We need a floor-standing robot arm with six axes, in our orange, for plants that stack cartons and load machines in dust and the odd splash. They run the arms themselves and pay for every repair. So their own fitters have to put it right on site with hand tools, and after a swap or a repair it must come back to the points it was taught. It must also still know where it is after a power cut. If it runs past the end of its swing, something small should suffer, not the body.

It carries 10 kg, gripper included, with the centre of that mass up to 100 mm ahead of the tool face. Reach is 1.9 m from the axis it swings on to the centre of the wrist. I want a swing of at least 140 degrees each way, 120 degrees a second on the three big axes and 200 at the wrist, and repeatability of ±0.1 mm. Keep it to 200 kg, because that's what they can lift over the line. Protection is IP54. It bolts to pedestals they already have, with four M16 bolts on a 270 mm square; I can get extra holes put in those. Grippers fit ISO 9409-1-50-4-M6 and need compressed air, which arrives in a 10 mm tube and should be available well out along the arm. The control cabinet stands next to it and is a separate job.

We'll build 300 a year. We're an iron and aluminium foundry with a machine shop, so motors and gearboxes will have to be bought. I won't pay for permanent tooling that needs thousands of pieces a year, and there are only a few fitters, so as much as possible should be built up on a bench.

**Design reasoning**

**What 10 kg at full stretch asks of each joint**

1. **Lengths.** The shoulder (J2) stands 155 mm ahead of the swing axis (J1), the upper arm is 730 mm, and the wrist centre is 1,020 mm out and 100 mm up from the elbow (J3). Reach is 155 + 730 + √(1,020² + 100²) = 1,910 mm. Straightening the arm takes 84.4° at J3, which has 85°.

2. **Torques at rest.** I budget 23 kg for the upper arm, 18 for the elbow, 13 for the forearm and 3 for the wrist. With the load 100 mm ahead of the tool face:
   - J2: 9.81 × (10 × 1.945 + 3 × 1.80 + 13 × 1.35 + 18 × 0.73 + 23 × 0.35) ≈ 624 N m.
   - J3: 9.81 × (10 × 1.215 + 3 × 1.07 + 13 × 0.62) ≈ 230 N m.
   - J4 and J5: 9.81 × (10 × 0.19 + 3 × 0.04) ≈ 20 N m.

**Getting the cables past a turning body**

3. **J1's motor stands off the axis.** A motor on the axis is simpler, but the cables would then go round the outside. At a radius of 0.2 m, 330° of swing drags them through 1.15 m. Instead the motor stands 100 mm aside and drives a hollow cycloidal reducer through 21 and 79 teeth, 122:1 in all. The harness rises through a fixed tube of 40 mm bore and twists 165° over 0.6 m. The 2 kW motor gives 3,000 / 122 × 6 ≈ 147°/s. The reducer is rated at 490 N m, with a drive peak of 1,225. On about 110 kg m² at full stretch, that peak gives 11 rad/s².

4. **The upper arm stands on one side.** An arm straddling the turret would have to clear J2's motor, which is in line with its reducer and reaches 164 mm to the other side. One beam leaves that side free for changing the motor, and the forearm still runs in J1's plane. The price is that J2's reducer bearings carry the arm alone.

5. **Outside loops at J2 and J3.** Their reducers are filled by their input gears, so power, signals and air cross in two open loops, clamped at both ends. They can be inspected and replaced without opening a gearbox. The air ends at a union on the elbow.

**Drives and links**

6. **J2 and J3.** J2 has a second 2 kW motor and a 121:1 cycloidal reducer rated at 784 N m. J3 has 1 kW and 126:1, and gives 320 N m. Nine M10 bolts on a 104 mm circle join arm and J2. At about 44 kN each and friction of 0.15 they hold 9 × 44 × 0.15 × 52 ≈ 3,100 N m, against a peak of 1,960. Under each head that is 44,000 / 106 ≈ 415 MPa, too much for cast aluminium, so a 4 mm steel ring lies between.

7. **A closed aluminium beam.** Iron with the same walls would weigh 2.7 times as much and use up the mass limit. For most of its length the A356 beam is about 63 mm deep with 7 mm walls. Closed, it is there over a hundred times stiffer in twist than the same section with one side open (4A²t/s against Σbt³/3). So the core leaves by three small holes, which are then plugged.

8. **J4 is chosen by its bearing.** Turning the forearm takes 20 N m, but the same unit carries it: 9.81 × (10 × 1.05 + 3 × 0.90 + 13 × 0.46) ≈ 188 N m at rest, and 564 with 2 g on top. A hollow strain-wave unit of size 32 allows 580. A 200 W motor drives it by belt, beside the hole that the wrist's cables use.

9. **Wrist motors in the fork.** Motors at the elbow would need two shafts running 0.8 m through the forearm. Two 100 W motors of 0.58 kg in the fork add only 10 N m at J3. Belts take them to the J5 axis, and a mitre pair turns the corner to J6. J5 gives 23 N m and J6 16. J5 also turns J6's train, which the controller must take out.

**Crashes, dust and lost positions**

10. **A stop that bends.** J1's peak is 1,225 / 0.195 ≈ 6.3 kN at its stop post. The post is 32 mm mild steel and yields at 235 × 3,217 / 42 ≈ 18 kN. A full-speed overrun brings an estimated 375 J, still to be tested. The post then bends and spares the castings. One M8 screw holds it, reached from outside. J2 and J3 have posts of tempered steel. All the posts carry polyurethane sleeves.

11. **Sealing.** Stiff cast covers and the elbow's steel lid squeeze 1.5 mm rubber to 1.25. Most other plates clamp metal to metal over closed-cell foam in a milled seat, since thin sheet would bow over rubber. The two covers over the arm's bolt pockets have no gasket. O-rings and lip seals close the gear cases.

12. **Finding zero again.** Two reamed 12 mm holes in the foot locate a swapped arm; the pedestals need holes to match. Each axis has a reamed hole on both sides of its joint, for a pin gauge at its zero. Absolute encoders keep their count from two lithium cells behind a side panel, and one can be changed while the other holds.

**Making 300 a year**

- Base in cast iron, turret in ductile iron, links and caps in A356: all sand cast, with 2.5 mm stock on machined faces. Die-casting tools are ruled out at this volume.
- Flat covers, brackets and washers: laser-cut sheet, bent where needed, then zinc plated or powder coated.
- Flanges, tube, posts, shafts and cartridges: turned. J1's gears are hobbed and case-hardened, then ground in the bore.
- Gaskets: cut on steel-rule dies.
- Bought: motors with brakes and encoders, reducers, belts, pulleys, mitre gears, bearings, seals, connectors.
- Some machined edges on the castings can't be reached by a chamfering cutter and are scraped by hand before painting.

**Putting it together and taking it apart**

1. Press the cable tube into the base. Build J1's reducer into the turret on the bench, set the turret on the base and bolt it from inside.
2. Fit J1's motor, J2's reducer and motor, then the upper arm.
3. Build the elbow on the bench with J3 and J4 and bolt it on. Add the forearm tube.
4. Build the fork with wrist, motors and belts on the bench. Six M8 bolts join it to the tube, so it also comes off as a unit.
5. Draw in the harness, grease, close the covers and set the zeros.
6. In service, the socket plate comes off from outside and the harness clamp comes out behind it. The base's bottom cover needs the robot off its pedestal.
7. The brakes of J2 and J3 are in their motors, so a hoist must hold the arm before either motor is loosened, one at a time. The upper arm stands upright or leans forward, and the forearm points ahead. If the drive is dead, the hoist carries the arm there with the brake released. A sling goes round the forearm behind its front joint, 0.48 m from J3. At full stretch it carries 624 / 1.21 ≈ 520 N for J2 and 230 / 0.48 ≈ 480 N for J3. The brakes of J4 and J5 are in their motors too, so the gripper must hang straight down before either motor or its belt is loosened.
8. For work under the base, each plant gets a welded stand: a steel plate with four M16 bolts on the 270 mm square and a 350 mm opening, which lets the bottom cover through, on legs 800 mm high. At full stretch the arm tips it with 624 + 9.81 × 67 × 0.155 ≈ 726 N m. With feet 600 mm apart and the arm over one of them, the opposite one would lift with 726 / 0.85 − 9.81 × 180 / 4 ≈ 410 N, so all four are bolted to the floor.
9. To change J1's reducer, take the upper arm off and let a hoist hold the turret before J1's bolts are undone. The turret is then laid on its front on a bench, on 60 mm timbers that keep the front lifting eye clear, and chocked, so that nobody works under it.
10. Old shaft seals are hooked out. A threaded rod with a cup for each size comes with the stand and draws the new ones in by hand. At J2 and J3 it has no hold behind the seal, so there it runs through a tapped bar, screwed to the motor's threads, and pushes. The wrist's two seals sit between pressed-in bearings and are changed with their cartridges.

**Check against the brief**

- 10 kg, 100 mm ahead: met for the drives (624 of 784, 230 of 320, 20 of 23 N m). J4's bearing has only 3% in hand at 2 g, and that on budgeted masses, so forearm and wrist must be weighed before the limit is set, and the controller must hold it. The tilting loads on the main bearings of J1 to J3 must still be confirmed with the suppliers; J1's full 1,225 N m, for one, also tilts J2's.
- Reach: met, 1,910 mm.
- Swing: met, ±165°.
- Speed: met, 145°/s at the slowest big axis and 250 at the slowest wrist axis.
- Mass: met on an estimate of 180 kg; weigh the first one.
- Pedestal bolts and tool face: met, with 18 mm holes for M16 on a 270 mm square, and four M6 on a 50 mm circle round a 31.5 mm recess.
- Air from a 10 mm tube: met as far as the elbow; the gripper's own tube runs along the forearm from there.
- Repair on site with hand tools: partly met. Motors, belts, shaft seals except J1's, and J1's stop post are changed that way, but at J2 and J3 a hoist must hold the arm while the motor is out. The reducers of J1 to J3, and J1's seal above its reducer, also need a hoist, J1's bolts are reached from under the base with the robot off its pedestal and on the stand, and the pressed-in posts need a press. The buyer has yet to say whether a hoist and the stand will do; the posts must change, as told below.
- Bench work: met for the turret with J1's reducer, the elbow and the fork with the wrist.
- Repeatability of ±0.1 mm: to be tested. J1's spur pair alone leaves 0.2 / 79 / 32.54 × 2,000 ≈ 0.16 mm of play at the tool, so fine work should approach from one side. The reducers' lost motion comes on top; get it from the suppliers before release.
- IP54, return to taught points, overrun at J1: to be tested. At J1's zero holes, 160 mm out, 0.01 mm of play moves the tool 0.01 × 2,000 / 160 ≈ 0.13 mm, so the gauge's fit must be worked out first.
- Overrun at J2 and J3: not met. Their posts aren't made to bend as J1's is; they must bear the peak torque, bend before the castings crack and come out with hand tools. Mild steel alone won't do: loaded 18 mm out, a 24 mm post bends fully at 235 × 24³ / 6 / 18 ≈ 30 kN. It then presses the edge of its 26 mm seat with 30,000 / (24 × 26) × (1 + 6 × 31 / 26) ≈ 390 MPa, too much for the elbow's A356. So the posts, their seats and the energy of an overrun have to be worked out together.
- Position after a power cut: met while a cell is good; an AA lithium cell of about 2.4 Ah feeds 0.3 mA for 8,000 hours.
- Volume and tooling: met; no tool needs thousands of pieces.
- Overrun at J4 and J5: not met. Like J6, they have no stop posts and rely on the controller's limits. Past these, J4 winds up the wrist's cables and J5 drives the wrist into the fork, so both need small stops that give way. J6 needs none, as only the gripper's own lines wind up there.
- Cable loops: open. The two are exposed and need a guard, unless the buyer takes them bare; his answer isn't in.
- Orange: drawn as #f26a28, a shade he must still confirm.

The new posts for J2 and J3, the stops for J4 and J5, the guard for the cable loops if the buyer wants it, the lithium cells with their holders, the zero gauge, and the stand with its seal tool aren't in the model that follows, and must be there before it is released.

design.py (build123d, millimetres) builds the pieces and their assembly, and ends with product, the parts list, where each made piece names the folder of its shop programs. Its other words: bodies: what moves as one, the first standing still; joins: how the copies of a body hold; joints: a tree, each at 0 in the pose drawn; couples: gears, screws, belts and cables; cables: drawn only; order: each copy with the way it comes from, and how far; show: about six seconds of the product at work; stands: false if it is held, hung or bolted down; mounted: what a wall, door or bench holds; yearly: how many are made in a year; spec: the ratings, loads, sizes and flows of such a product; drives: what moves each axis; tools: tool points with their payload; unit: two parts of one bought reducer or screw; tolerances: datums, sizes and fits that matter, by piece. Part 1 of 5:

FILE: design.py
"""Six-axis industrial robot arm with enclosed motors: 10 kg at 1.9 m."""

import math
from bisect import bisect
from dataclasses import dataclass, replace
from functools import cache
from itertools import accumulate

from build123d import *


# ---------------------------------------------------------------- Skeleton
SHOULDER_X, SHOULDER_Z = -155, 460  # J2 from the foot of J1
UPPER_ARM = 730  # J2 to J3
ELBOW_RISE = 100  # J3 to the forearm's axis
FOREARM = 1020  # J3 to the wrist centre
TOOL_FACE = 90  # wrist centre to the tool face
ARM_LEAN, FOREARM_DIP, WRIST_DIP = 16, 0.5, 43

# ---------------------------------------------------------------- Foundry and fits
STOCK = 2.5  # on cast faces that are machined
DRAFT = 1.5
IRON_WALL, ALU_WALL, CAP_WALL = 7, 7, 5
PLAY, WIDE_PLAY = 0.04, 0.08  # comes off a pilot
TIGHT = 0.02  # comes off the seat of an outer ring: N7
DIAMOND_PLAY, DIAMOND_LAND = 0.02, 0.2  # a diamond pin: what comes off its head, and each land's share of its diameter
LEAD = 0.5  # lead-in chamfers
EDGE_BREAK = 0.3  # comes off the cut edges that a hand meets, which are drawn square
GASKET_SHEET, GASKET = 1.5, 1.25  # rubber of 40 Shore under the stiff covers: as cut, and as squeezed
FOAM_SHEET, FOAM_SEAT, FOAM_WIDE = 2, 1.3, 5  # closed-cell foam under the thin ones, in a seat, so that their screws clamp metal
ZERO_D, ZERO_DEEP = 4, 4  # a reamed hole on each side of a joint: the two pins of the zero gauge enter them at the axis's zero only

# ---------------------------------------------------------------- Base
FOOT, FOOT_HIGH, ANCHOR_SQUARE, ANCHOR_D = 342, 22, 270, 18
BASE_R, BASE_RIM, BASE_WALL = 160, 183, 10
DECK_UNDER, DECK_TOP, HUB_UNDER, HUB_TOP, HUB_R = 113, 125, 102, 128, 86
BOX_END, BOX_HALF, BOX_HIGH = 285, 110, 117  # the connector housing
SOCKET_Z, BATTERY_X, BATTERY_Z = 66, 226, 70
BASE_COVER_Z, SOCKET_PLATE = 6, 5
FOOT_DOWELS, FOOT_DOWEL_D = ((-105, -150), (105, 150)), 12  # bring an exchanged robot back to its taught points
STOP_R, STOP_LUG_TOP = 195, 152  # the turret's post meets this lug at 167 degrees each way, near its tip, so that the post bends and the lug stays whole
STOP_LUG = ((140, -34, 4), (182, -35, -20), (241, -11, 4))  # half of its outline, which flares into the wall
BOX_WALL, HARNESS_X = 13, 165  # the harness is clamped just behind the socket plate, and comes out with it
TUBE_D, TUBE_BORE, TUBE_STOCK, TUBE_TOP = 48, 40, 50, 254

# ---------------------------------------------------------------- Turret
TURRET_UNDER, DRUM_UNDER, DRUM_TOP, DRUM_R, LOBE_R, SEAT_R = 175, 186, 314, 160, 110, 117
TURRET_FRONT, TURRET_TOP, TURRET_NEAR, TURRET_FAR = -261, 564, -110, 100
RING_FACE = 116  # where turret and elbow end, beside the arm
J2_RING_R = 103
J2_SEAT_THICK, J3_SEAT_THICK = 24, 21  # the reducers' bolts end blind in these rings
TAIL, TAIL_THICK = (75, 300, 20), 16  # the foot of the sloping side wall
EYE = (36, -98, 444)
FAR_EYE, FRONT_EYE = (-30, 138, DRUM_TOP + 4), (TURRET_FRONT + 1, 0, DRUM_TOP)  # the three eyes surround the mass centre, and none takes over 70 kg
STOP_FACE, STOP_D, STOP_DEEP, STOP_LONG, STOP_BOSS_R, BUFFER_D = 185, 32, 40, 55, 31, 60  # J1's post, under the turret's front
POST_D, POST_DEEP, POST_LONG, POST_BUFFER_D = 24, 26, 35, 44  # the posts of J2 and J3, which the arm meets 3 degrees past each end of their ranges
J2_POSTS = ((-222, 285), (-74, 356))
LID_X, LID_Y, LID_SIZE = -188, 4, (108, 220)
J1_OFFSET, J1_BEARING = 100, 45  # J1's motor from the axis, and its direction
J1_SEAT, HOOD_SEAT, HOOD_HIGH = 259, 320, 150
J1_MODULE, PINION_TEETH, WHEEL_TEETH = 2, 21, 79
WHEEL_Z, WHEEL_WIDE, WHEEL_BORE = 206, 14, 66
J1_BEARING_Z, J1_SEAL_Z = 230, 241
HARNESS_OUT, HARNESS_PAD, GROMMET_D, SHELF_Z = (-140, 320), TURRET_FAR + 4, 38, 294
J2_CAP_R, J2_CAP_END_R, J2_CAP_HIGH, J2_CAP_STEP = 98, 63, 100, 60
# Outlines are drawn taut round circles (x, y, radius), anticlockwise; a negative radius bends them inward.
J2_CAP_LOBE = ((-58, -90, 30), (48, -90, 30), (88, -25, 28), (62, 8, 30), (-58, -58, 30))
J2_CAP_RIM = ((0, 0, J2_CAP_R), *J2_CAP_LOBE[:3])
HOOD = ((46, 46, 30), (-46, 46, 30), (-82, 22, 24), (-82, -22, 24), (-46, -46, 30), (46, -46, 30))

# ---------------------------------------------------------------- Upper arm
ARM_INNER, ARM_OUTER, HEAD_OUTER = 120, 185, 160
OUTPUT_FACE = 124  # of the J2 and J3 reducers
ARM_HUB_R, ARM_HEAD_R, ARM_EDGE = 108, 85, 10
BOLT_RING = 4  # steel under the heads of the output bolts, which would sink into the aluminium
ARM_SIDE = ((0, 0, ARM_HUB_R), (29, 131, -25), (700, 350, -728), (60, 631, -30), (0, UPPER_ARM, ARM_HEAD_R), (900, 310, 1053), (0, 140, 150))
ARM_TAPER = (555, 640)  # between these heights the beam thins to the head
ARM_FOOT_HOLES, ARM_HEAD_HOLES = ((-96, 125), (-49, 131)), ((-87, 538), (-42, 531))
HUB_POCKET, HUB_FLOOR, HEAD_POCKET, HEAD_FLOOR = 156, 146, 116, 140
DUCT_X, DUCT_FROM, DUCT_TO, DUCT_WIDE, DUCT_HIGH = -80, 170, 500, 34, 34
CORE_PITCH, CORE_PLUG_D, CORE_PLUG_HIGH = 130, 32, 8  # three plugged core holes under the duct leave the beam a closed box
EAR_ANGLE, EAR_ROOT, EAR_TIP, EAR_OUTER = 39.5, (90, 30), (137, 13), 160  # the hub's ear, above the rear, which stops J2 backward

# ---------------------------------------------------------------- Harness
SHELF, SHELF_WIDE, SHELF_FOOT, SHELF_REACH, SHELF_HEAD = 4, 32, 38, 94, 56  # the bracket that carries a clamp, off a wall
CLAMP_SPAN, CLAMP_GRIP, BUNDLE_D, HARNESS_BORE, HARNESS_HIGH = 44, 30, 30, 36, 44
SADDLE_BORE, SADDLE_HIGH = 14, 15  # the tie saddles of the wrist's cables, on each side of J4

# ---------------------------------------------------------------- Elbow
NOSE_R = 75
NOSE_FACE, J4_SEAT, BULKHEAD = -178, -150, -132
NOSE_PAD_AT, NOSE_PAD_SIZE = (-157, -80, 4), (34, 22)
ELBOW_NEAR, ELBOW_FAR, J3_CAP_SEAT = -75, 106, -78
J3_RING_R, J3_NECK_R = 87, 73
# x, lowest and highest z, depth on the far and the near side, fullness of the near and the far half
ELBOW_ROWS = ((-172, -66, 66, 66, 66, 2, 2), (-150, -82, 71, 80, 73, 2.2, 2.6), (-128, -96, 71, 98, 78, 2.8, 4), (-85, -118, 68, 102, 79, 3.6, 4.5),
              (-30, -138, 63, 102, 79, 4.2, 4.5), (40, -148, 55, 102, 79, 4.5, 4.5), (85, -138, 42, 100, 79, 4.5, 4.5), (112, -124, 22, 92, 78, 4, 4), (130, -104, -14, 70, 64, 3, 3))
ELBOW_LID_AT, ELBOW_LID_TILT, ELBOW_LID_SIZE = (-39, 54, 61), 5, (180, 104)
CHIN_AT, CHIN_LOOKS = (-139, ELBOW_NEAR, -23), (-5, -12, -7)  # the facet between the near side and the nose
J4_MOTOR_AT, J4_LEDGE, J4_PULLEY_X = (-93, 46, 21), 59, -115.5
PLUG_BLOCK, AIR_OUTLET, ELBOW_SHELF = (47, 14), (-9, 22), (-46, 8)
J3_POSTS = ((-103, 7), (104, -54))
J3_CAP_R, J3_CAP_END_R, J3_CAP_HIGH, J3_CAP_STEP = 72, 60, 78, 24
J3_CAP_LOBE = ((10, 3, 52), (84, 30, 32))
J3_CAP_RIM = ((0, 0, J3_CAP_R), J3_CAP_LOBE[1])

# ---------------------------------------------------------------- Forearm
TUBE_ROOT, TUBE_JOINT = -190, -562
ROOT_R, REAR_TUBE_R, JOINT_R, FRONT_TUBE_R = 68, 42, 65, 39
ROOT_CIRCLE, JOINT_CIRCLE, FLANGE_GRIP, TUBE_PILOT = 112, 108, 15, 88
SCALLOP_WIDE = 32
NUB_X, NUB_D, NUB_TOP = -506, 16, 61  # the small boss on top, behind the ribbed joint
FORK_R, FORK_END, FORK_HALF, FORK_GAP, FORK_THROAT = 48, 252, 56, 39, 68
FORK_SIDE = ((0, 0, FORK_R), (FORK_END - 20, 20 - FORK_R, 20), (FORK_END - 20, FORK_R - 20, 20))
FORK_PLATE_X, FORK_PLATE_Z, FORK_PLATE_SIZE = 135, 49, (126, 68)
COVER_HIGH, COVER_WALL, COVER_BOSS_R = 20, 4, 8
COVER_SCREWS = tuple((x, side * z) for x, z in ((14, 42), (85, 42), (169, 42), (243, 30)) for side in (1, -1))
LEDGE, MOTOR_PLATE, NECK_BORE_R, FORK_SADDLE_X = 43, 4, 32, 300
BELT_PITCH, BELT_WIDE, WRIST_TEETH = 3, 9, 24  # 3GT, which bears 180 N: the motors' peaks pull 100 N on J4 and 84 N on J5 and J6
J5_BELT, J6_BELT, J4_BELT = 300, 435, 243
J5_CENTRES, J6_CENTRES = ((length - BELT_PITCH * WRIST_TEETH) / 2 for length in (J5_BELT, J6_BELT))
J4_TEETH, J4_MOTOR_TEETH, BRACKET = 54, 40, 4

# ---------------------------------------------------------------- Wrist; lengths count from the wrist centre
BARREL_R, BARREL_HALF, SNOUT_R, SNOUT_END = 42, 37, 37, 81
RELIEF_FLOOR, RELIEF_Y, RELIEF_SIZE = 36, 16, (30, 16)  # two pockets in the barrel, with a rib between them
J5_SEAT, J5_OUTPUT, J5_BACK, J5_WEB, J5_RING = 48, 26, 56, 19, 1
J6_BACK, J6_SEAT, J6_OUTPUT = 52.5, 66, 79
CARTRIDGE_NOSE, CARTRIDGE_JOURNAL, CARTRIDGE_END = 34, 50, 52
INNER_BEARING, OUTER_BEARING, CHEEK_BEARING = 25, 42, 42.5
BEARING_FLOAT = 0.5  # the J5 reducer locates the wrist, and the bearing in the far cheek floats
SHAFT_D, SHAFT_FROM, SHAFT_TO = 8, 11.5, 68
MITRE_MODULE, MITRE_TEETH = 1.25, 20
FLANGE_D, FLANGE_RIM, RIM_LONG, FLANGE_RECESS, RECESS_DEEP, FLANGE_CIRCLE = 68, 63, 6, 31.5, 6, 50  # ISO 9409-1-50-4-M6
DOWEL_SHIFT, KNOCK_OUT_D = 1, 2  # J6's dowel lies so far toward the reducer, and the step to its knock-out hole shuts it in


@dataclass(frozen=True)
class Servo:
    """An AC servo motor with brake and encoder; its face is z = 0 and its shaft points up."""
    frame: int
    pilot: int
    pilot_high: float
    circle: int
    screw: int
    flange: int
    stator: int
    brake: int
    encoder: int
    shaft: int
    shaft_long: int
    key: int
    end_tap: int
    socket: int


SERVO_130 = Servo(130, 110, 6, 145, 8, 12, 125, 40, 35, 22, 55, 6, 6, 22)  # 2 kW
SERVO_80 = Servo(80, 70, 3, 90, 6, 8, 100, 35, 28, 19, 35, 6, 5, 14)  # 1 kW
SERVO_60 = Servo(60, 50, 3, 70, 4, 7, 55, 27, 22, 14, 22, 5, 4, 10)  # 200 W
SERVO_40 = Servo(40, 30, 2.5, 46, 4, 5, 46, 26, 20, 8, 25, 3, 3, 8)  # 100 W


@dataclass(frozen=True)
class Cycloid:
    """A cycloidal reducer with its motor flange; the back of its bolt flange is z = 0 and its output points up."""
    servo: Servo
    seat: int
    d: int
    flange: int
    body: int
    back: int
    circle: int
    bolt: int
    carrier: int
    out_circle: int
    out_bolt: int
    spigot: int
    adapter: int
    adapter_circle: int
    adapter_screw: int
    hub: int
    gear_long: int


J2_UNIT = Cycloid(SERVO_130, 84, 189, 22, 160, 28, 174, 8, 130, 104, 10, 100, 20, 144, 6, 40, 72)  # size 80N
J3_UNIT = Cycloid(SERVO_80, 88, 159, 18, 133, 26, 146, 6, 108, 86, 8, 80, 20, 116, 5, 30, 55)  # size 42N
J1_D, J1_BODY, J1_CARRIER, J1_FLANGE, J1_SPIGOT = 222, 182, 150, 22, 16  # size 50C
J4_D, J4_FLANGE, J4_BACK_D, J4_OUTPUT_D, J4_PILOT, J4_OUTPUT, J4_HOLLOW = 142, 20, 85, 115, 85, -178, 36  # size 32, 65.5 long
J5_D, J5_BODY, J5_CUP, J5_OUTPUT_D = 79, 62, 51, 44  # flat type, size 20, 30 long
J6_D, J6_BODY, J6_CUP, J6_OUTPUT_D, J6_BORE = 66, 54, 44, 36, 10  # flat type, size 17, 26.5 long
J1_RATIO, J2_RATIO, J3_RATIO, J4_RATIO, J5_RATIO, J6_RATIO = 32.54, 121, 126, 80, 100, 100

# Metric screws: pitch, clearance hole, counterbore, cap head, key
THREADS = {3: (0.5, 3.4, 6.5, 5.5, 2.5), 4: (0.7, 4.5, 8, 7, 3), 5: (0.8, 5.5, 10, 8.5, 4), 6: (1, 6.6, 11, 10, 5), 8: (1.25, 9, 15, 13, 6), 10: (1.5, 11, 18, 16, 8), 12: (1.75, 13.5, 20, 18, 10)}
KEYWAY = {2: 1, 3: 1.4, 5: 2.3, 6: 2.8}  # DIN 6885: width, and depth in the hub

# ---------------------------------------------------------------- Where the links stand
WORLD = Location()
SHOULDER = Pos(SHOULDER_X, 0, SHOULDER_Z)
ARM = SHOULDER * Rot(0, ARM_LEAN, 0)
ELBOW = ARM * Pos(0, 0, UPPER_ARM) * Rot(0, -ARM_LEAN - FOREARM_DIP, 0) * Pos(0, 0, ELBOW_RISE)
FORK = ELBOW * Pos(-FOREARM, 0, 0)
WRIST = FORK * Rot(0, -WRIST_DIP, 0)
J1_MOTOR = Rot(0, 0, J1_BEARING) * Pos(J1_OFFSET, 0, 0)
FORK_JOINT = FOREARM + TUBE_JOINT


# ================================================================ Planes, outlines and plain solids
def up(z, x=0, y=0):
    return Plane((x, y, z), (1, 0, 0), (0, 0, 1))


def down(z, x=0, y=0):
    return Plane((x, y, z), (1, 0, 0), (0, 0, -1))


def near(y, x=0, z=0):
    """Faces -Y; its own y is Z."""
    return Plane((x, y, z), (1, 0, 0), (0, -1, 0))


def far(y, x=0, z=0):
    """Faces +Y; its own y is -Z."""
    return Plane((x, y, z), (1, 0, 0), (0, 1, 0))


def fore(x, y=0, z=0):
    """Faces -X; its own x is Y."""
    return Plane((x, y, z), (0, 1, 0), (-1, 0, 0))


def aft(x, y=0, z=0):
    """Faces +X; its own x is Y and its own y is Z."""
    return Plane((x, y, z), (0, 1, 0), (1, 0, 0))


def turned(plane, angle):
    """The same plane with its own axes turned."""
    return Plane(plane.location * Rot(0, 0, angle))


def over(plane):
    """The same plane, facing the other way."""
    return Plane(plane.origin, plane.x_dir, -plane.z_dir)


def polar(r, angle):
    return r * math.cos(math.radians(angle)), r * math.sin(math.radians(angle))


def ring(d, count, first=0):
    return tuple(polar(d / 2, first + 360 * k / count) for k in range(count))


def corners(x, y):
    return (x, y), (-x, y), (-x, -y), (x, -y)


def oblong(w, h, r, x=0, y=0):
    return tuple((x + u, y + v, r) for u, v in corners(w / 2 - r, h / 2 - r))


def flipped(circles):
    """The same outline for a plane that faces the other way."""
    return tuple((x, -y, r) for x, y, r in reversed(circles))


def grown(circles, by):
    return tuple((x, y, r + by) for x, y, r in circles)


def taut(circles):
    """The face inside a band that lies taut round the circles."""
    if len(circles) == 1:
        x, y, r = circles[0]
        return Face(Wire.make_circle(r, up(0, x, y)))
    pairs = list(zip(circles, (*circles[1:], circles[0])))
    normals = [math.atan2(b[1] - a[1], b[0] - a[0]) - math.acos((a[2] - b[2]) / math.dist(a[:2], b[:2])) for a, b in pairs]
    on = lambda c, t: Vector(c[0] + c[2] * math.cos(t), c[1] + c[2] * math.sin(t))
    edges = []
    for (a, b), come, go in zip(pairs, (normals[-1], *normals), normals):
        sweep = (go - come) % math.tau if a[2] > 0 else -((come - go) % math.tau)
        edges += [Edge.make_three_point_arc(on(a, come), on(a, come + sweep / 2), on(a, go)), Edge.make_line(on(a, go), on(b, go))]
    return Face(Wire(edges))


def prism(plane, circles, start, end):
    """The outline on that plane, from one height above it to another."""
    return Solid.extrude(plane.offset(start) * taut(circles), plane.z_dir * (end - start))


def rod(plane, d, start, end, x=0, y=0):
    return prism(plane, ((x, y, d / 2),), start, end)


def drafted(plane, circles, high, draft=DRAFT, edge=0):
    """The outline drawn up from the plane with draft, its top edge rounded."""
    solid = Solid.extrude_taper(taut(circles), Vector(0, 0, high), draft)
    return plane * (solid.fillet(edge, solid.edges().group_by(Axis.Z)[-1]) if edge else solid)


def spun(plane, profile):
    """A profile of (radius, height) turned about the plane's normal."""
    return plane * Solid.revolve(Face(Wire.make_polygon([(r, 0, z) for r, z in profile])), 360, Axis.Z)


def section(x, z0, z1, far_deep, near_deep, near_full, far_full):
    """A rounded section across X that is tallest at y = 0 and leans in from there by twice the draft. Fullness 2 is an ellipse, 6 nearly square."""
    z, half, edges = (z0 + z1) / 2, (z1 - z0) / 2, []
    for deep, power in ((-near_deep, near_full), (far_deep, far_full)):
        lean = math.tan(math.radians(2 * DRAFT)) * abs(deep)
        turns = [k * math.pi / 400 for k in range(401)]
        rise = [abs(math.sin(t)) ** (2 / power) if 0 < k < 400 else 0 for k, t in enumerate(turns)]
        fine = [Vector(x, deep * r, z + (half - lean * r) * math.copysign(abs(math.cos(t)) ** (2 / power), math.cos(t))) for t, r in zip(turns, rise)]
        run = [0, *accumulate((b - a).length for a, b in zip(fine, fine[1:]))]
        spots = [(bisect(run, s := run[-1] * k / 12) - 1, s) for k in range(1, 12)]
        points = [fine[0], *(fine[i] + (fine[i + 1] - fine[i]) * ((s - run[i]) / (run[i + 1] - run[i])) for i, s in spots), fine[-1]]
        ways = [Vector(0, way * deep, -lean).normalized() * (run[-1] / 12) for way in (1, -1)]
        edges.append(Edge.make_spline(points, ways, parameters=list(range(13)), scale=False))
    return Wire(edges)


def flowing(rows, count=20):
    """A smooth solid through the sections of these rows, filled in at even steps on curves that never overshoot."""
    steps = [math.hypot(b[0] - a[0], max(abs(v - u) for u, v in zip(a[1:5], b[1:5]))) for a, b in zip(rows, rows[1:])]
    rates = [[(v - u) / h for u, v in zip(a, b)] for a, b, h in zip(rows, rows[1:], steps)]
    slopes = [rates[0], *([2 * p * q / (p + q) if p * q > 0 else 0 for p, q in zip(a, b)] for a, b in zip(rates, rates[1:])), rates[-1]]
    wires = []
    for i in range(count):
        s, k = i * sum(steps) / (count - 1), 0
        while k < len(steps) - 1 and s > steps[k]:
            s, k = s - steps[k], k + 1
        t, h = s / steps[k], steps[k]
        wires.append(section(*((1 + 2 * t) * (1 - t) ** 2 * a + t * (1 - t) ** 2 * h * p + t * t * (3 - 2 * t) * b + t * t * (t - 1) * h * q
                               for a, b, p, q in zip(rows[k], rows[k + 1], slopes[k], slopes[k + 1]))))
    return Solid.make_loft(wires)


# ================================================================ Machined features: each lies under its plane and is cut from above it
@dataclass(frozen=True)
class Flat:
    """A face or a pocket's floor: all within the outline is cleared from that height down to the plane. band: only so wide a rim holds metal."""
    name: str
    on: Plane
    outline: tuple
    high: float = STOCK + 1
    tool: int = 20
    band: float = 0

    def cutters(self):
        return [prism(self.on, self.outline, 0, self.high + 1)]


@dataclass(frozen=True)
class Bore:
    """A round seat with a flat floor, opened from its cored size; a fit gets a lead-in."""
    name: str
    on: Plane
    d: float
    depth: float
    cored: float = 0
    fit: bool = True
    above: float = 0

    def cutters(self):
        r, c = self.d / 2, LEAD * self.fit
        mouth = [(r, -c), (r + 2 * c, c), (0, c)] if c else [(r, self.above + 0.5), (0, self.above + 0.5)]
        return [spun(self.on, [(0, -self.depth), (r, -self.depth), *mouth])]


@dataclass(frozen=True)
class Holes:
    """Drilled holes, depth to the end of the full diameter. thread: tapped so deep; sunk: counterbored to the plane from that height, seat across."""
    name: str
    on: Plane
    points: tuple
    d: float
    depth: float
    thread: float = 0
    sunk: float = 0
    seat: float = 0
    reamed: bool = False

    @property
    def drill(self):
        return round(self.d - THREADS[self.d][0] + 0.001, 1) if self.thread else self.d

    def cutters(self):
        r = self.drill / 2
        profile = [(0, -self.depth - 0.6 * r), (r, -self.depth)]
        profile += [(r, -self.thread), (self.d / 2, -self.thread)] if self.thread else []
        profile += [(self.d / 2, 0), (self.seat / 2, 0), (self.seat / 2, self.sunk), (0, self.sunk)] if self.sunk else [(self.d / 2, 0.1), (0, 0.1)]
        hole = spun(Plane.XY, profile)
        return [hole.moved(self.on.location * Pos(x, y)) for x, y in self.points]

    def listed(self):
        """The threads, as a bought unit lists them."""
        spot = lambda x, y, z: [round(v, 3) for v in self.on.from_local_coords((x, y, z))]
        return [{"male": False, "d": self.d, "pitch": THREADS[self.d][0], "from": spot(x, y, 0), "to": spot(x, y, -self.thread)} for x, y in self.points]


@dataclass(frozen=True)
class Screws:
    """Screws through a joint. The plane is the joint's face and looks toward the heads, which bear grip above it; packing of that is a gasket or a ring.
    All carry a patch that locks them, and seals those whose holes go through."""
    on: Plane
    points: tuple
    d: int
    length: int
    grip: float
    head: str = "ISO4762"
    painted: bool = False
    packing: float = 0

    @property
    def thick(self):
        return self.grip - self.packing

    @property
    def size(self):
        return f"{self.head} M{self.d}x{self.length}"

    @property
    def piece(self):
        return f"{'Painted screw' if self.painted else 'Button screw' if self.head == BUTTON else 'Cap screw'} M{self.d}x{self.length}"

    def tapped(self, name, through=0, on=None):
        pitch = THREADS[self.d][0]
        thread = math.ceil(through + 2 * pitch if through else self.length - self.grip + 2 * pitch)
        return Holes(name, on or self.on, self.points, self.d, thread + math.ceil(2 * pitch), thread)

    def passing(self, name, sunk=0, on=None):
        return Holes(name, (on or self.on).offset(self.thick), self.points, THREADS[self.d][1], self.thick + 0.5, sunk=sunk, seat=THREADS[self.d][2])

    def bosses(self, d, deep):
        """Metal round the tapped holes, so that none opens into the housing."""
        return [rod(self.on, d, -deep, 0, x, y) for x, y in self.points]

    def seats(self):
        return [self.on.location * Pos(x, y, self.grip) for x, y in self.points]


@dataclass(frozen=True)
class Dowels:
    """Hardened pins that clock a joint and share its torque. The plane is the joint's face: they are pressed half into the piece under it.
    diamond: the free half bears on two lands, which the press sets along the bolt circle, so that the pilot alone centres the joint."""
    on: Plane
    points: tuple
    d: int
    length: int
    diamond: bool = True

    @property
    def piece(self):
        return f"Dowel {self.d}x{self.length}"

    def seated(self, name, on=None):
        return Holes(name, on or self.on, self.points, self.d, self.length / 2 + 0.5, reamed=True)

    def entered(self, name, on=None):
        return Holes(name, on or over(self.on), tuple((x, -y) for x, y in self.points), self.d, self.length / 2 + 2, reamed=True)

    def seats(self):
        return [self.on.location * Pos(x, y, -self.length / 2) * Rot(0, 0, math.degrees(math.atan2(y, x))) for x, y in self.points]


def zero_hole(axis, on):
    """The plane lies 1 outside the cast face."""
    return Holes(f"zero of {axis}", on, CENTRE, ZERO_D, ZERO_DEEP + 1, reamed=True)


def gasketed(on, points, d, length, thick, head="ISO4762", painted=False):
    """Screws through a cover so thick, and its rubber gasket."""
    return Screws(on, points, d, length, thick + GASKET, head, painted, GASKET)


def foam_seat(face, window):
    return Flat("gasket seat", face.offset(-FOAM_SEAT), grown(window, FOAM_WIDE), high=FOAM_SEAT + 1, band=FOAM_WIDE)


def machine(*features):
    """Cuts the features from the part that is being built."""
    for feature in features:
        add(feature.cutters(), mode=Mode.SUBTRACT, clean=False)


def creases(part):
    """The sharp inside edges of a casting."""
    faces = {}
    for face in part.faces():
        for edge in face.edges():
            faces.setdefault(edge, []).append(face)
    found = []
    for edge, (a, b) in ((edge, pair) for edge, pair in faces.items() if len(pair) == 2):
        one, other = a.normal_at(edge @ 0.5), b.normal_at(edge @ 0.5)
        if one.dot(other) < 0.98 and part.is_inside(edge @ 0.5 + (one - other).normalized() * 0.2):
            found.append(edge)
    return found


def cut(*solids):
    add(list(solids), mode=Mode.SUBTRACT)


# ================================================================ Screwed joints, each in the frame of its link
# Cap screws are of class 12.9 and button screws of 10.9. At the reducers they are tightened to: M3 1.8, M4 3.5, M5 8, M6 15, M8 37, M10 73 N m.
# Friction alone then holds 1.6 times the peak torque of J2 and 1.7 times that of J3; at the wrist the dowels bear the peak by themselves.
CENTRE = ((0, 0),)
J1_TOP = Plane(J1_MOTOR * Pos(0, 0, J1_SEAT))
HOOD_FACE = Plane(J1_MOTOR * Pos(0, 0, HOOD_SEAT))
J2_CAP_FACE = near(TURRET_NEAR, SHOULDER_X, SHOULDER_Z)
J3_CAP_FACE = near(J3_CAP_SEAT, 0, -ELBOW_RISE)
ELBOW_LID_FACE = Plane(Pos(*ELBOW_LID_AT) * Rot(0, ELBOW_LID_TILT, 0))
J2_AXIS = far(J2_UNIT.seat, SHOULDER_X, SHOULDER_Z)
J3_AXIS = far(J3_UNIT.seat, 0, -ELBOW_RISE)
J4_MOTOR = fore(*J4_MOTOR_AT)
J5_MOTOR = near(-LEDGE, J5_CENTRES)
J6_MOTOR = far(LEDGE, J6_CENTRES)
CROSS_AXIS, TOOL_AXIS = far(0), fore(0)
BUTTON = "ISO7380"

# The foot of a clamp bracket has plain holes on one diagonal and tapped ones on the other, so that two brackets screw back to back through a wall.
SHELF_PLAIN, SHELF_TAPPED = ((9, 19), (-9, 30)), ((-9, 19), (9, 30))
BASE_SHELF = near(BOX_HALF - BOX_WALL, HARNESS_X, SOCKET_Z - HARNESS_HIGH / 2 - SHELF)
INNER_SHELF, OUTER_SHELF = turned(near(TURRET_FAR - IRON_WALL, HARNESS_OUT[0], SHELF_Z), 180), far(HARNESS_PAD, HARNESS_OUT[0], SHELF_Z)
UPPER_SHELF = turned(far(ELBOW_FAR, *ELBOW_SHELF), 180)
CLAMP_HOLES = ring(CLAMP_SPAN, 2)


def shelf_clamp(shelf, beside_foot):
    """The screws of a bracket's clamp: beside the foot the lines cross the bracket, on its back they run along it."""
    face = turned(far(SHELF, 0, SHELF_REACH), 90) if beside_foot else near(0, 0, SHELF_REACH)
    return Screws(Plane(shelf.location * face.location), CLAMP_HOLES, 5, 40, CLAMP_GRIP)


CARRIER_BOLTS = Screws(down(DECK_TOP), ring(120, 9), 10, 40, DECK_TOP - HUB_UNDER)
BASE_COVER_SCREWS = Screws(down(BASE_COVER_Z), ring(2 * BASE_R + 4, 4, 45), 5, 10, 3, BUTTON)
BASE_SHELF_SCREWS = Screws(over(BASE_SHELF), tuple((x, -y) for x, y in SHELF_TAPPED), 6, 16, BOX_WALL - 4)
BASE_CLAMP, INNER_CLAMP, OUTER_CLAMP, ELBOW_CLAMP = shelf_clamp(BASE_SHELF, True), shelf_clamp(INNER_SHELF, False), shelf_clamp(OUTER_SHELF, False), shelf_clamp(UPPER_SHELF, True)
SOCKET_PLATE_SCREWS = Screws(aft(BOX_END, 0, SOCKET_Z), (*corners(95, 45), (0, 45), (0, -45)), 5, 12, SOCKET_PLATE, BUTTON)
SOCKETS, SOCKET_HOLES, SOCKET_CUT_OUT = (-29, 29), corners(16, 41.5), (35, 60, 2)  # power and signals: bulkhead housings of size 10 B
SOCKET_SCREWS = gasketed(aft(BOX_END + SOCKET_PLATE, 0, SOCKET_Z), tuple((x + u, v) for x in SOCKETS for u, v in SOCKET_HOLES), 4, 10, 6 - GASKET)
GREASE_IN, AIR_UNION, GREASE_OUT, EARTH_STUD = (-69, 16), (69, 16), (69, -20), (-69, -20)
PANEL_SCREWS = Screws(near(-BOX_HALF, BATTERY_X, BATTERY_Z), corners(44, 37), 4, 8, 2, BUTTON)
BOARD_SCREWS = Screws(far(6 - BOX_HALF, BATTERY_X, BATTERY_Z), corners(32, 25), 3, 5, 1.6)
J1_CASE_BOLTS = Screws(turned(down(TURRET_UNDER), 22.5), ring(204, 8), 10, 35, J1_FLANGE)
STOP_GROOVE = (26, 24, 34)  # in J1's post, for the tip of its screw: diameter, and depths in the seat
TURRET_STOP = Screws(fore(-STOP_R - STOP_BOSS_R - 1, 0, STOP_FACE + sum(STOP_GROOVE[1:]) / 2), CENTRE, 8, 20, 20 + STOP_GROOVE[0] / 2 - STOP_BOSS_R - 1)
TURRET_SHELF_SCREWS = Screws(OUTER_SHELF.offset(TURRET_FAR - IRON_WALL - HARNESS_PAD), SHELF_PLAIN, 6, 20, HARNESS_PAD - TURRET_FAR + IRON_WALL + SHELF, packing=SHELF)
WHEEL_SCREWS = Screws(up(WHEEL_Z), ring(82, 6), 5, 20, WHEEL_WIDE)
J1_MOTOR_SCREWS = Screws(J1_TOP, ring(SERVO_130.circle, 4, 45), 8, 25, SERVO_130.flange)
HOOD_SCREWS = gasketed(HOOD_FACE, corners(25, 85), 5, 16, 8)
TURRET_LID_SCREWS = Screws(up(TURRET_TOP, LID_X, LID_Y - 9), corners(42, 82), 6, 12, 3, painted=True)
J2_CAP_SCREWS = gasketed(J2_CAP_FACE, ((-86, -20), (0, 88), (86, 20), (-62, -102), (52, -102)), 5, 16, 8, painted=True)
J2_CASE_BOLTS = Screws(J2_AXIS, ring(J2_UNIT.circle, 12, 15), J2_UNIT.bolt, 35, J2_UNIT.flange)
J2_OUTPUT_BOLTS = Screws(far(OUTPUT_FACE), ring(J2_UNIT.out_circle, 9), J2_UNIT.out_bolt, 40, HUB_FLOOR - OUTPUT_FACE + BOLT_RING, packing=BOLT_RING)
J3_OUTPUT_BOLTS = Screws(far(OUTPUT_FACE, 0, UPPER_ARM), ring(J3_UNIT.out_circle, 9), J3_UNIT.out_bolt, 30, HEAD_FLOOR - OUTPUT_FACE + BOLT_RING, packing=BOLT_RING)
HUB_COVER_SCREWS = Screws(far(ARM_OUTER), ring(HUB_POCKET + 16, 4, 45), 5, 10, 2, BUTTON)
HEAD_COVER_SCREWS = Screws(far(HEAD_OUTER, 0, UPPER_ARM), ring(HEAD_POCKET + 16, 4, 45), 5, 10, 2, BUTTON)
DUCT_FACE = far(ARM_OUTER, DUCT_X, (DUCT_FROM + DUCT_TO) / 2)
DUCT_SCREWS = Screws(DUCT_FACE, (*corners(29, 140), (29, 0), (-29, 0)), 4, 10, 2, BUTTON)
CLAMPS = tuple(side * ((DUCT_TO - DUCT_FROM) / 2 + 9) for side in (1, -1))
CLAMP_SCREWS = Screws(DUCT_FACE, tuple((x, y) for y in CLAMPS for x, _ in CLAMP_HOLES), 5, 40, CLAMP_GRIP)
J3_CASE_BOLTS = Screws(J3_AXIS, ring(J3_UNIT.circle, 12, 15), J3_UNIT.bolt, 30, J3_UNIT.flange)
J3_CAP_SCREWS = gasketed(J3_CAP_FACE, (polar(65, 125), polar(65, 275), (106, 34), (60, 50)), 4, 16, 8, painted=True)
ELBOW_LID_SCREWS = gasketed(ELBOW_LID_FACE, (*corners(84, 46), (0, 46), (0, -46)), 4, 12, 3, BUTTON)
BRACKET_SCREWS = Screws(up(J4_LEDGE, J4_MOTOR_AT[0] - 18, J4_MOTOR_AT[1]), ((0, 16), (0, -16)), 5, 12, BRACKET, BUTTON)
J4_MOTOR_SCREWS = Screws(over(J4_MOTOR), ring(SERVO_60.circle, 4, 45), SERVO_60.screw, 12, SERVO_60.flange)
PLUG_BLOCK_SCREWS = gasketed(far(ELBOW_FAR, *PLUG_BLOCK), corners(31, 15), 4, 12, 3, BUTTON)
AIR_OUTLET_SCREWS = Screws(turned(far(ELBOW_FAR, *AIR_OUTLET), 90), ((0, 13), (0, -13)), 3, 25, 20)
ELBOW_SHELF_SCREWS = Screws(UPPER_SHELF, SHELF_PLAIN, 6, 16, SHELF)
SADDLE_HOLES = ring(24, 2)
LID_SADDLE = Screws(turned(Plane(ELBOW_LID_FACE.location * Pos(66, -8, GASKET)), 90), SADDLE_HOLES, 4, 8, ELBOW_LID_SCREWS.thick, BUTTON)
FORK_SADDLE = Screws(far(NECK_BORE_R - 0.4, FORK_SADDLE_X), SADDLE_HOLES, 4, 12, FRONT_TUBE_R - NECK_BORE_R - 0.6, BUTTON)
J4_CASE_SCREWS = Screws(fore(J4_SEAT), ring(132, 12, 15), 5, 30, J4_FLANGE)
J4_OUTPUT_SCREWS = Screws(fore(J4_OUTPUT), ring(100, 12, 15), 5, 16, 6.5)
J4_PULLEY_SCREWS = Screws(aft(J4_PULLEY_X), ring(41, 4), 3, 16, 12)
ROOT_BOLTS = Screws(fore(TUBE_ROOT), ring(ROOT_CIRCLE, 6, 30), 8, 25, FLANGE_GRIP, painted=True)
JOINT_BOLTS = Screws(fore(TUBE_JOINT), ring(JOINT_CIRCLE, 6, 30), 8, 30, FLANGE_GRIP, painted=True)
FORK_SIDES = (near(-FORK_HALF), far(FORK_HALF))
COVER_BOLTS = tuple(gasketed(side, COVER_SCREWS, 4, 12, 4, painted=True) for side in FORK_SIDES)
FORK_PLATE_SCREWS = tuple(Screws(face, corners(57, 28), 3, 8, 2, BUTTON) for face in (up(FORK_PLATE_Z, FORK_PLATE_X), down(-FORK_PLATE_Z, FORK_PLATE_X)))
MOTOR_PLATE_SCREWS = tuple(Screws(face, corners(16, 29), 4, 10, MOTOR_PLATE) for face in (J5_MOTOR, J6_MOTOR))
WRIST_MOTOR_SCREWS = tuple(Screws(over(face), ring(SERVO_40.circle, 4, 45), SERVO_40.screw, 10, SERVO_40.flange) for face in (J5_MOTOR, J6_MOTOR))
J5_CASE_SCREWS = Screws(near(-J5_SEAT), ring(71, 8, 22.5), 3, 12, 5)
J5_PLACES = ring(25, 8)  # two of them take dowels
J5_OUTPUT_SCREWS = Screws(far(-J5_OUTPUT), (*J5_PLACES[1:3], *J5_PLACES[4:]), 4, 16, J5_OUTPUT - J5_WEB + J5_RING, packing=J5_RING)
CARTRIDGE_SCREWS = tuple(Screws(axis.offset(BARREL_HALF), ring(42, 4, 45), 3, 20, CARTRIDGE_END - BARREL_HALF - 3) for axis in (CROSS_AXIS, TOOL_AXIS))
J6_CASE_SCREWS = Screws(TOOL_AXIS.offset(J6_SEAT), ring(60, 6), 3, 12, 6)
FLANGE_SCREWS = Screws(TOOL_AXIS.offset(J6_OUTPUT), ring(22, 6), 4, 10, 2.5, BUTTON)
PROUD = 0.5  # a hub stands so far past its shaft's end, so that the end screw clamps it
DISC, PINION_WASHER, END_WASHER = 1.5, 3, 0.8  # what lies under the end screws
SEAL_WASHER = 1  # under the screws of the J2 and J3 input gears, which take half the usual torque: it keeps the grease out of the keyway
PINION_SCREW = Screws(over(J1_TOP).offset(SERVO_130.shaft_long), CENTRE, SERVO_130.end_tap, 16, PROUD + PINION_WASHER)
J4_END_SCREW = Screws(J4_MOTOR.offset(SERVO_60.shaft_long), CENTRE, SERVO_60.end_tap, 10, PROUD + DISC, BUTTON)
PULLEY_SCREWS = tuple(Screws(face, CENTRE, 3, 8, PROUD + DISC, BUTTON) for face in (J5_MOTOR.offset(SERVO_40.shaft_long), J6_MOTOR.offset(SERVO_40.shaft_long), near(-SHAFT_TO), far(SHAFT_TO)))
MITRE_SCREWS = tuple(Screws(over(axis.offset(SHAFT_FROM)), CENTRE, 3, 8, PROUD + END_WASHER, BUTTON) for axis in (CROSS_AXIS, TOOL_AXIS))
WAVE_SCREW = Screws(TOOL_AXIS.offset(SHAFT_TO), CENTRE, 3, 8, PROUD + END_WASHER, BUTTON)

CARRIER_DOWEL = Dowels(CARRIER_BOLTS.on, ring(120, 1, 20), 10, 20)
J2_DOWEL, J3_DOWEL = Dowels(over(J2_OUTPUT_BOLTS.on), ring(J2_UNIT.out_circle, 1, -20), 10, 20), Dowels(over(J3_OUTPUT_BOLTS.on), ring(J3_UNIT.out_circle, 1, -20), 8, 16)
J4_DOWEL = Dowels(over(J4_OUTPUT_SCREWS.on), ring(100, 1), 6, 16)
ROOT_DOWEL, JOINT_DOWEL = Dowels(ROOT_BOLTS.on, ring(ROOT_CIRCLE, 1, 180), 6, 16), Dowels(JOINT_BOLTS.on, ring(JOINT_CIRCLE, 1), 6, 16)
J5_DOWELS, J6_DOWEL = Dowels(over(J5_OUTPUT_SCREWS.on), (J5_PLACES[0], J5_PLACES[-3]), 4, 12, diamond=False), Dowels(over(FLANGE_SCREWS.on).offset(DOWEL_SHIFT), ring(26, 1, -30), 3, 8, diamond=False)


def adapter_screws(unit):
    return Screws(down(-unit.back), ring(unit.adapter_circle, 4), unit.adapter_screw, 20, unit.adapter - 2 * unit.adapter_screw + 1)


def motor_screws(unit):
    servo = unit.servo
    return Screws(down(-unit.back - unit.adapter), ring(servo.circle, 4, 45), servo.screw, 25 if unit is J2_UNIT else 20, servo.flange)


def gear_screw(unit):
    servo = unit.servo
    return Screws(up(servo.shaft_long - unit.back - unit.adapter), CENTRE, servo.end_tap, 30, unit.gear_long - servo.shaft_long + SEAL_WASHER, packing=SEAL_WASHER)


# ================================================================ Base: grey iron
SOCKET_WINDOW, BATTERY_WINDOW, BASE_MOUTH = oblong(170, 72, 10), oblong(76, 62, 6), ((0, 0, BASE_R - BASE_WALL + 2),)
BOX_PLAN = oblong(BOX_END - 93, 2 * BOX_HALF - 4, 12, (BOX_END + 87) / 2)


@cache
def base_body():
    floor = up(-STOCK)
    with BuildPart() as body:
        with BuildSketch(floor):
            Circle(BASE_R + 2)
        extrude(amount=BASE_RIM + STOCK, taper=1)
        add(drafted(floor, BOX_PLAN, BOX_HIGH + STOCK, 1, 8))
        fillet(creases(body.part), 6)
        add(drafted(up(BOX_HIGH - 2), (*STOP_LUG, *flipped(STOP_LUG)), STOP_LUG_TOP - BOX_HIGH + 2, DRAFT, 2))
        fillet(creases(body.part), 4)
        add(drafted(floor, oblong(FOOT, FOOT, 25), FOOT_HIGH + STOCK, 2, 3))
        add(prism(SOCKET_PLATE_SCREWS.on, oblong(208, 108, 9), -14, STOCK))
        add(prism(PANEL_SCREWS.on, oblong(104, 90, 7), -12, STOCK))
        cut(drafted(down(BASE_RIM + 1), ((0, 0, BASE_R - BASE_WALL),), BASE_RIM + 1 - DECK_TOP, 2, 4))
        add(drafted(up(DECK_TOP - 1), ((0, 0, HUB_R),), HUB_TOP + STOCK - DECK_TOP + 1, 10))
    return body.part


@cache
def base_room():
    with BuildPart() as room:
        add(drafted(up(-STOCK - 3), BASE_MOUTH, DECK_UNDER + STOCK + 3, 1, 8))
        cut(drafted(down(DECK_UNDER + 1), ((0, 0, HUB_R - 2),), DECK_UNDER + 1 - HUB_UNDER + STOCK, 20))
        add(prism(aft(110, 0, 59), oblong(2 * (BOX_HALF - BOX_WALL), 94, 8), 0, BOX_END - 125))
        add(prism(SOCKET_PLATE_SCREWS.on, SOCKET_WINDOW, -20, STOCK + 3))
        add(prism(PANEL_SCREWS.on, BATTERY_WINDOW, -20, STOCK + 3))
        add(rod(Plane.XY, TUBE_D - 2 * STOCK, HUB_UNDER - 10, HUB_TOP + STOCK + 3))
    return room.part


J1_GREASE_PORTS, FIXTURE_HOLES = ring(76, 2, 90), ring(260, 4, 45)
BASE_COVER = tuple(circle for x, y in BASE_COVER_SCREWS.points for circle in ((0, 0, BASE_R - 2), (x, y, 10)))
BASE_CUTS = (
    Holes("fixture holes", up(DECK_TOP), FIXTURE_HOLES, 8, DECK_TOP - DECK_UNDER + 6, DECK_TOP - DECK_UNDER + 3),
    Flat("foot", down(0), oblong(FOOT + 130, FOOT + 10, 5, 60), tool=63),
    Flat("cover recess", BASE_COVER_SCREWS.on, grown(BASE_COVER, 1), high=BASE_COVER_Z + 1, band=24),
    foam_seat(BASE_COVER_SCREWS.on, BASE_MOUTH),
    BASE_COVER_SCREWS.tapped("cover"),
    Flat("hub under the carrier bolts", down(HUB_UNDER), ((0, 0, HUB_R),), band=66),
    Flat("hub", up(HUB_TOP), ((0, 0, HUB_R + 2),), band=18),
    Bore("carrier pilot", up(HUB_TOP), J1_CARRIER, HUB_TOP - DECK_TOP, TUBE_D - 2 * STOCK, above=STOCK),
    Bore("cable tube seat", up(DECK_TOP), TUBE_D, DECK_TOP - HUB_UNDER + 1, TUBE_D - 2 * STOCK),
    CARRIER_BOLTS.passing("carrier bolts"),
    Holes("J1 grease ports", down(HUB_UNDER), J1_GREASE_PORTS, 6, DECK_TOP - HUB_UNDER + 1, 10),
    CARRIER_DOWEL.entered("carrier dowel"),
    BASE_SHELF_SCREWS.passing("clamp bracket", 2),
    Holes("dowel holes", down(0), tuple((x, -y) for x, y in FOOT_DOWELS), FOOT_DOWEL_D, FOOT_HIGH + 2, reamed=True),
    zero_hole("J1", near(-BASE_R, 0, BASE_RIM - 8)),
    Holes("anchor holes", up(FOOT_HIGH - 1), corners(ANCHOR_SQUARE / 2, ANCHOR_SQUARE / 2), ANCHOR_D, FOOT_HIGH, sunk=3, seat=32),
    Flat("socket face", SOCKET_PLATE_SCREWS.on, oblong(214, 114, 12), band=28),
    foam_seat(SOCKET_PLATE_SCREWS.on, SOCKET_WINDOW),
    SOCKET_PLATE_SCREWS.tapped("socket plate"),
    Flat("battery face", PANEL_SCREWS.on, oblong(110, 94, 11), band=20),
    foam_seat(PANEL_SCREWS.on, BATTERY_WINDOW),
    PANEL_SCREWS.tapped("battery panel"),
    Holes("weep hole of the deck", near(-BASE_R, 0, DECK_TOP + 4), CENTRE, 6, BASE_WALL + 6),
)


def make_base():
    with BuildPart() as base:
        add(base_body())
        cut(base_room())
        machine(*BASE_CUTS)
    return base.part


# ================================================================ Turret: ductile iron
SHOULDER_R = TURRET_TOP + STOCK + 1 - SHOULDER_Z
TURRET_SIDE = ((TURRET_FRONT + 29, SHOULDER_Z + SHOULDER_R - 25, 25), (TURRET_FRONT + 30, DRUM_TOP - 10, 30), (-125, 214, 24), (-72, 214, 22), (-68, DRUM_TOP - 10, 25), (SHOULDER_X, SHOULDER_Z, SHOULDER_R))
DRUM_PLAN = ((0, 0, DRUM_R), (*polar(J1_OFFSET, J1_BEARING), LOBE_R))
TURRET_PARTING, TURRET_WINDOW = DRUM_TOP - 10, oblong(64, 142, 12, 0, -7)
STOP_SEAT, STOP_BOSS = down(STOP_FACE, -STOP_R), ((0, 0, STOP_BOSS_R), (55, 0, 25))
EYE_SEATS = (turned(up(EYE[2], *EYE[:2]), -35), turned(up(FAR_EYE[2], *FAR_EYE[:2]), J1_BEARING), turned(fore(*FRONT_EYE), 90))
J1_VENT = Plane(J1_TOP.location * aft(LOBE_R, 0, -15).location)  # the gear case's highest point, above the mesh


def post_boss(x, z, deep=POST_DEEP + 7):
    return drafted(far(RING_FACE - deep, x, z), ((0, 0, POST_BUFFER_D / 2),), deep + STOCK, DRAFT)


def post_core(x, z):
    """The seat is cast hollow, so that its boss freezes with the wall."""
    return drafted(near(RING_FACE + STOCK + 1, x, z), ((0, 0, POST_D / 2 - STOCK),), POST_DEEP + 1, 2, 3)

def post_seat(x, z):
    return Flat("post face", far(RING_FACE, x, z), ((0, 0, POST_BUFFER_D / 2),)), Bore("post seat", far(RING_FACE, x, z), POST_D, POST_DEEP)


@cache
def turret_body():
    with BuildPart() as box:
        with BuildSketch(near(TURRET_FAR)):
            add(taut(TURRET_SIDE))
        extrude(amount=TURRET_FAR - TURRET_NEAR - 3)
        fillet(box.edges().group_by(Axis.Y)[0] + box.edges().group_by(Axis.Y)[-1], 6)
    with BuildPart() as tail:
        with BuildSketch(near(TURRET_NEAR + 4 + TAIL_THICK)):
            add(taut(((SHOULDER_X, SHOULDER_Z, SHOULDER_R - 3), (-120, DRUM_TOP - 10, 10), TAIL)))
        extrude(amount=TAIL_THICK)
        fillet(tail.edges().group_by(Axis.Y)[0] + tail.edges().group_by(Axis.Y)[-1], 4)
    with BuildPart() as body:
        add(drafted(down(TURRET_PARTING), flipped(DRUM_PLAN), TURRET_PARTING - DRUM_UNDER, 1))
        add(drafted(down(DRUM_UNDER + 1), ((0, 0, SEAT_R),), DRUM_UNDER + 1 - TURRET_UNDER + STOCK, 3))
        add(drafted(STOP_SEAT.offset(-85), STOP_BOSS, 85 + STOCK, 1))
        add(drafted(up(TURRET_PARTING), DRUM_PLAN, DRUM_TOP - TURRET_PARTING, 3, 6))
        add(box.part)
        add(tail.part)
        add(spun(up(*EYE[2:], *EYE[:2]), [(0, STOCK), (14, STOCK), (14.5, -20), (5, -62), (0, -62)]))
        add(prism(near(EYE[1]), ((-30, EYE[2] - 12, 8), (0, EYE[2] - 50, 8), (EYE[0], EYE[2] - 12, 8)), -5, 5))
        add(rod(far(0, SHOULDER_X, SHOULDER_Z), 2 * J2_RING_R, 80, RING_FACE))
        add([prism(far(0, *HARNESS_OUT), outline, 90, HARNESS_PAD + STOCK) for outline in (((0, 0, GROMMET_D / 2 + 5),), oblong(SHELF_WIDE + 6, 68, 6, 0, 34))])
        add([post_boss(*at) for at in J2_POSTS])
        cut(*(post_core(*at) for at in J2_POSTS))
        add(drafted(EYE_SEATS[1].offset(-8), ((0, 0, 15),), 8 + STOCK, 5))
        cut(drafted(over(STOP_SEAT).offset(-STOCK - 1), ((0, 0, STOP_D / 2 - STOCK),), STOP_DEEP + 1, 2, 4))
        add(prism(J2_CAP_FACE, J2_CAP_RIM, -12, STOCK))
        pad = HOOD_FACE.offset(DRUM_TOP - HOOD_SEAT - 1)
        add(drafted(pad, grown(HOOD, 2), HOOD_SEAT - DRUM_TOP + 1 + STOCK, 5))
        add(drafted(pad, oblong(68, 190, 10), HOOD_SEAT - DRUM_TOP + 1 + STOCK, 5))
    return body.part


@cache
def turret_room():
    # The hollow of drum and box, round the gear case of J1 and the seat of J2
    floor = DRUM_UNDER + IRON_WALL + 1
    with BuildPart() as room:
        add(drafted(down(DRUM_TOP - IRON_WALL), flipped(grown(DRUM_PLAN, -IRON_WALL)), DRUM_TOP - IRON_WALL - floor, 1, 5))
        with BuildPart() as box:
            with BuildSketch(near(TURRET_FAR - IRON_WALL)):
                add(taut(grown(TURRET_SIDE, -IRON_WALL)))
            extrude(amount=TURRET_FAR - TURRET_NEAR - 3 - 2 * IRON_WALL)
            fillet(box.edges().group_by(Axis.Y)[0] + box.edges().group_by(Axis.Y)[-1], 5)
            cut(prism(up(TURRET_TOP - 11), oblong(600, 600, 5), 0, 30))
        cut(rod(far(0, SHOULDER_X, SHOULDER_Z), 2 * J2_RING_R, J2_UNIT.seat - J2_SEAT_THICK, RING_FACE))
        cut(prism(J2_CAP_FACE, grown(J2_CAP_RIM, -4), -15, 0))
        cut(spun(Plane.XY, [(0, floor - 5), (115, floor - 5), (112, floor + 6), (95, floor + 9), (93, J1_BEARING_Z + 7), (50, J1_BEARING_Z + 9), (44, TUBE_TOP - 1), (0, TUBE_TOP - 1)]))
        cut(rod(J1_TOP, 66, floor - 5 - J1_SEAT, -10), rod(J1_TOP, 122, -14, -3), *(rod(J1_TOP, 22, -26, -3, x, y) for x, y in J1_MOTOR_SCREWS.points))
        cut(prism(J1_TOP, oblong(130, 130, 23), -8, STOCK), prism(J1_TOP, oblong(100, 18, 5, 70), -24, -5))
        cut(*(post_boss(*at) for at in J2_POSTS), *(rod(seat, 24, -27, 0) for seat in EYE_SEATS[1:]))
        cut(*HOOD_SCREWS.bosses(18, 22), *TURRET_LID_SCREWS.bosses(16, 18))
        add(prism(HOOD_FACE, grown(HOOD, -CAP_WALL), -25, STOCK + 3))
        add(spun(J1_TOP, [(0, -63), (22, -63), (23, -4.5), (SERVO_130.pilot / 2 - STOCK, -4.5), (SERVO_130.pilot / 2 - STOCK, 6), (0, 6)]))
        add(prism(J2_CAP_FACE, oblong(142, 142, 25), -20, STOCK + 3))
        add(prism(J2_CAP_FACE, oblong(84, 60, 12, 0, -70), -20, STOCK + 3))
        add(prism(TURRET_LID_SCREWS.on, TURRET_WINDOW, -20, STOCK + 5))
        add(spun(far(0, SHOULDER_X, SHOULDER_Z), [(0, 55), (J2_UNIT.body / 2 - STOCK, 55), (J2_UNIT.body / 2 - STOCK, J2_UNIT.seat + STOCK), (93, J2_UNIT.seat + STOCK), (93, RING_FACE + 3), (0, RING_FACE + 3)]))
        add(spun(Plane.XY, [(0, TURRET_UNDER - 6), (J1_BODY / 2 - STOCK, TURRET_UNDER - 6), (J1_BODY / 2 - STOCK, TURRET_UNDER + 15), (85, TURRET_UNDER + 16), (85, J1_BEARING_Z - 5), (81, J1_BEARING_Z - 1), (22, J1_BEARING_Z - 1), (22, TUBE_TOP + 10), (0, TUBE_TOP + 10)]))
    return room.part


J1_PILOT_DEEP = SERVO_130.pilot_high + 2  # with room for an O-ring
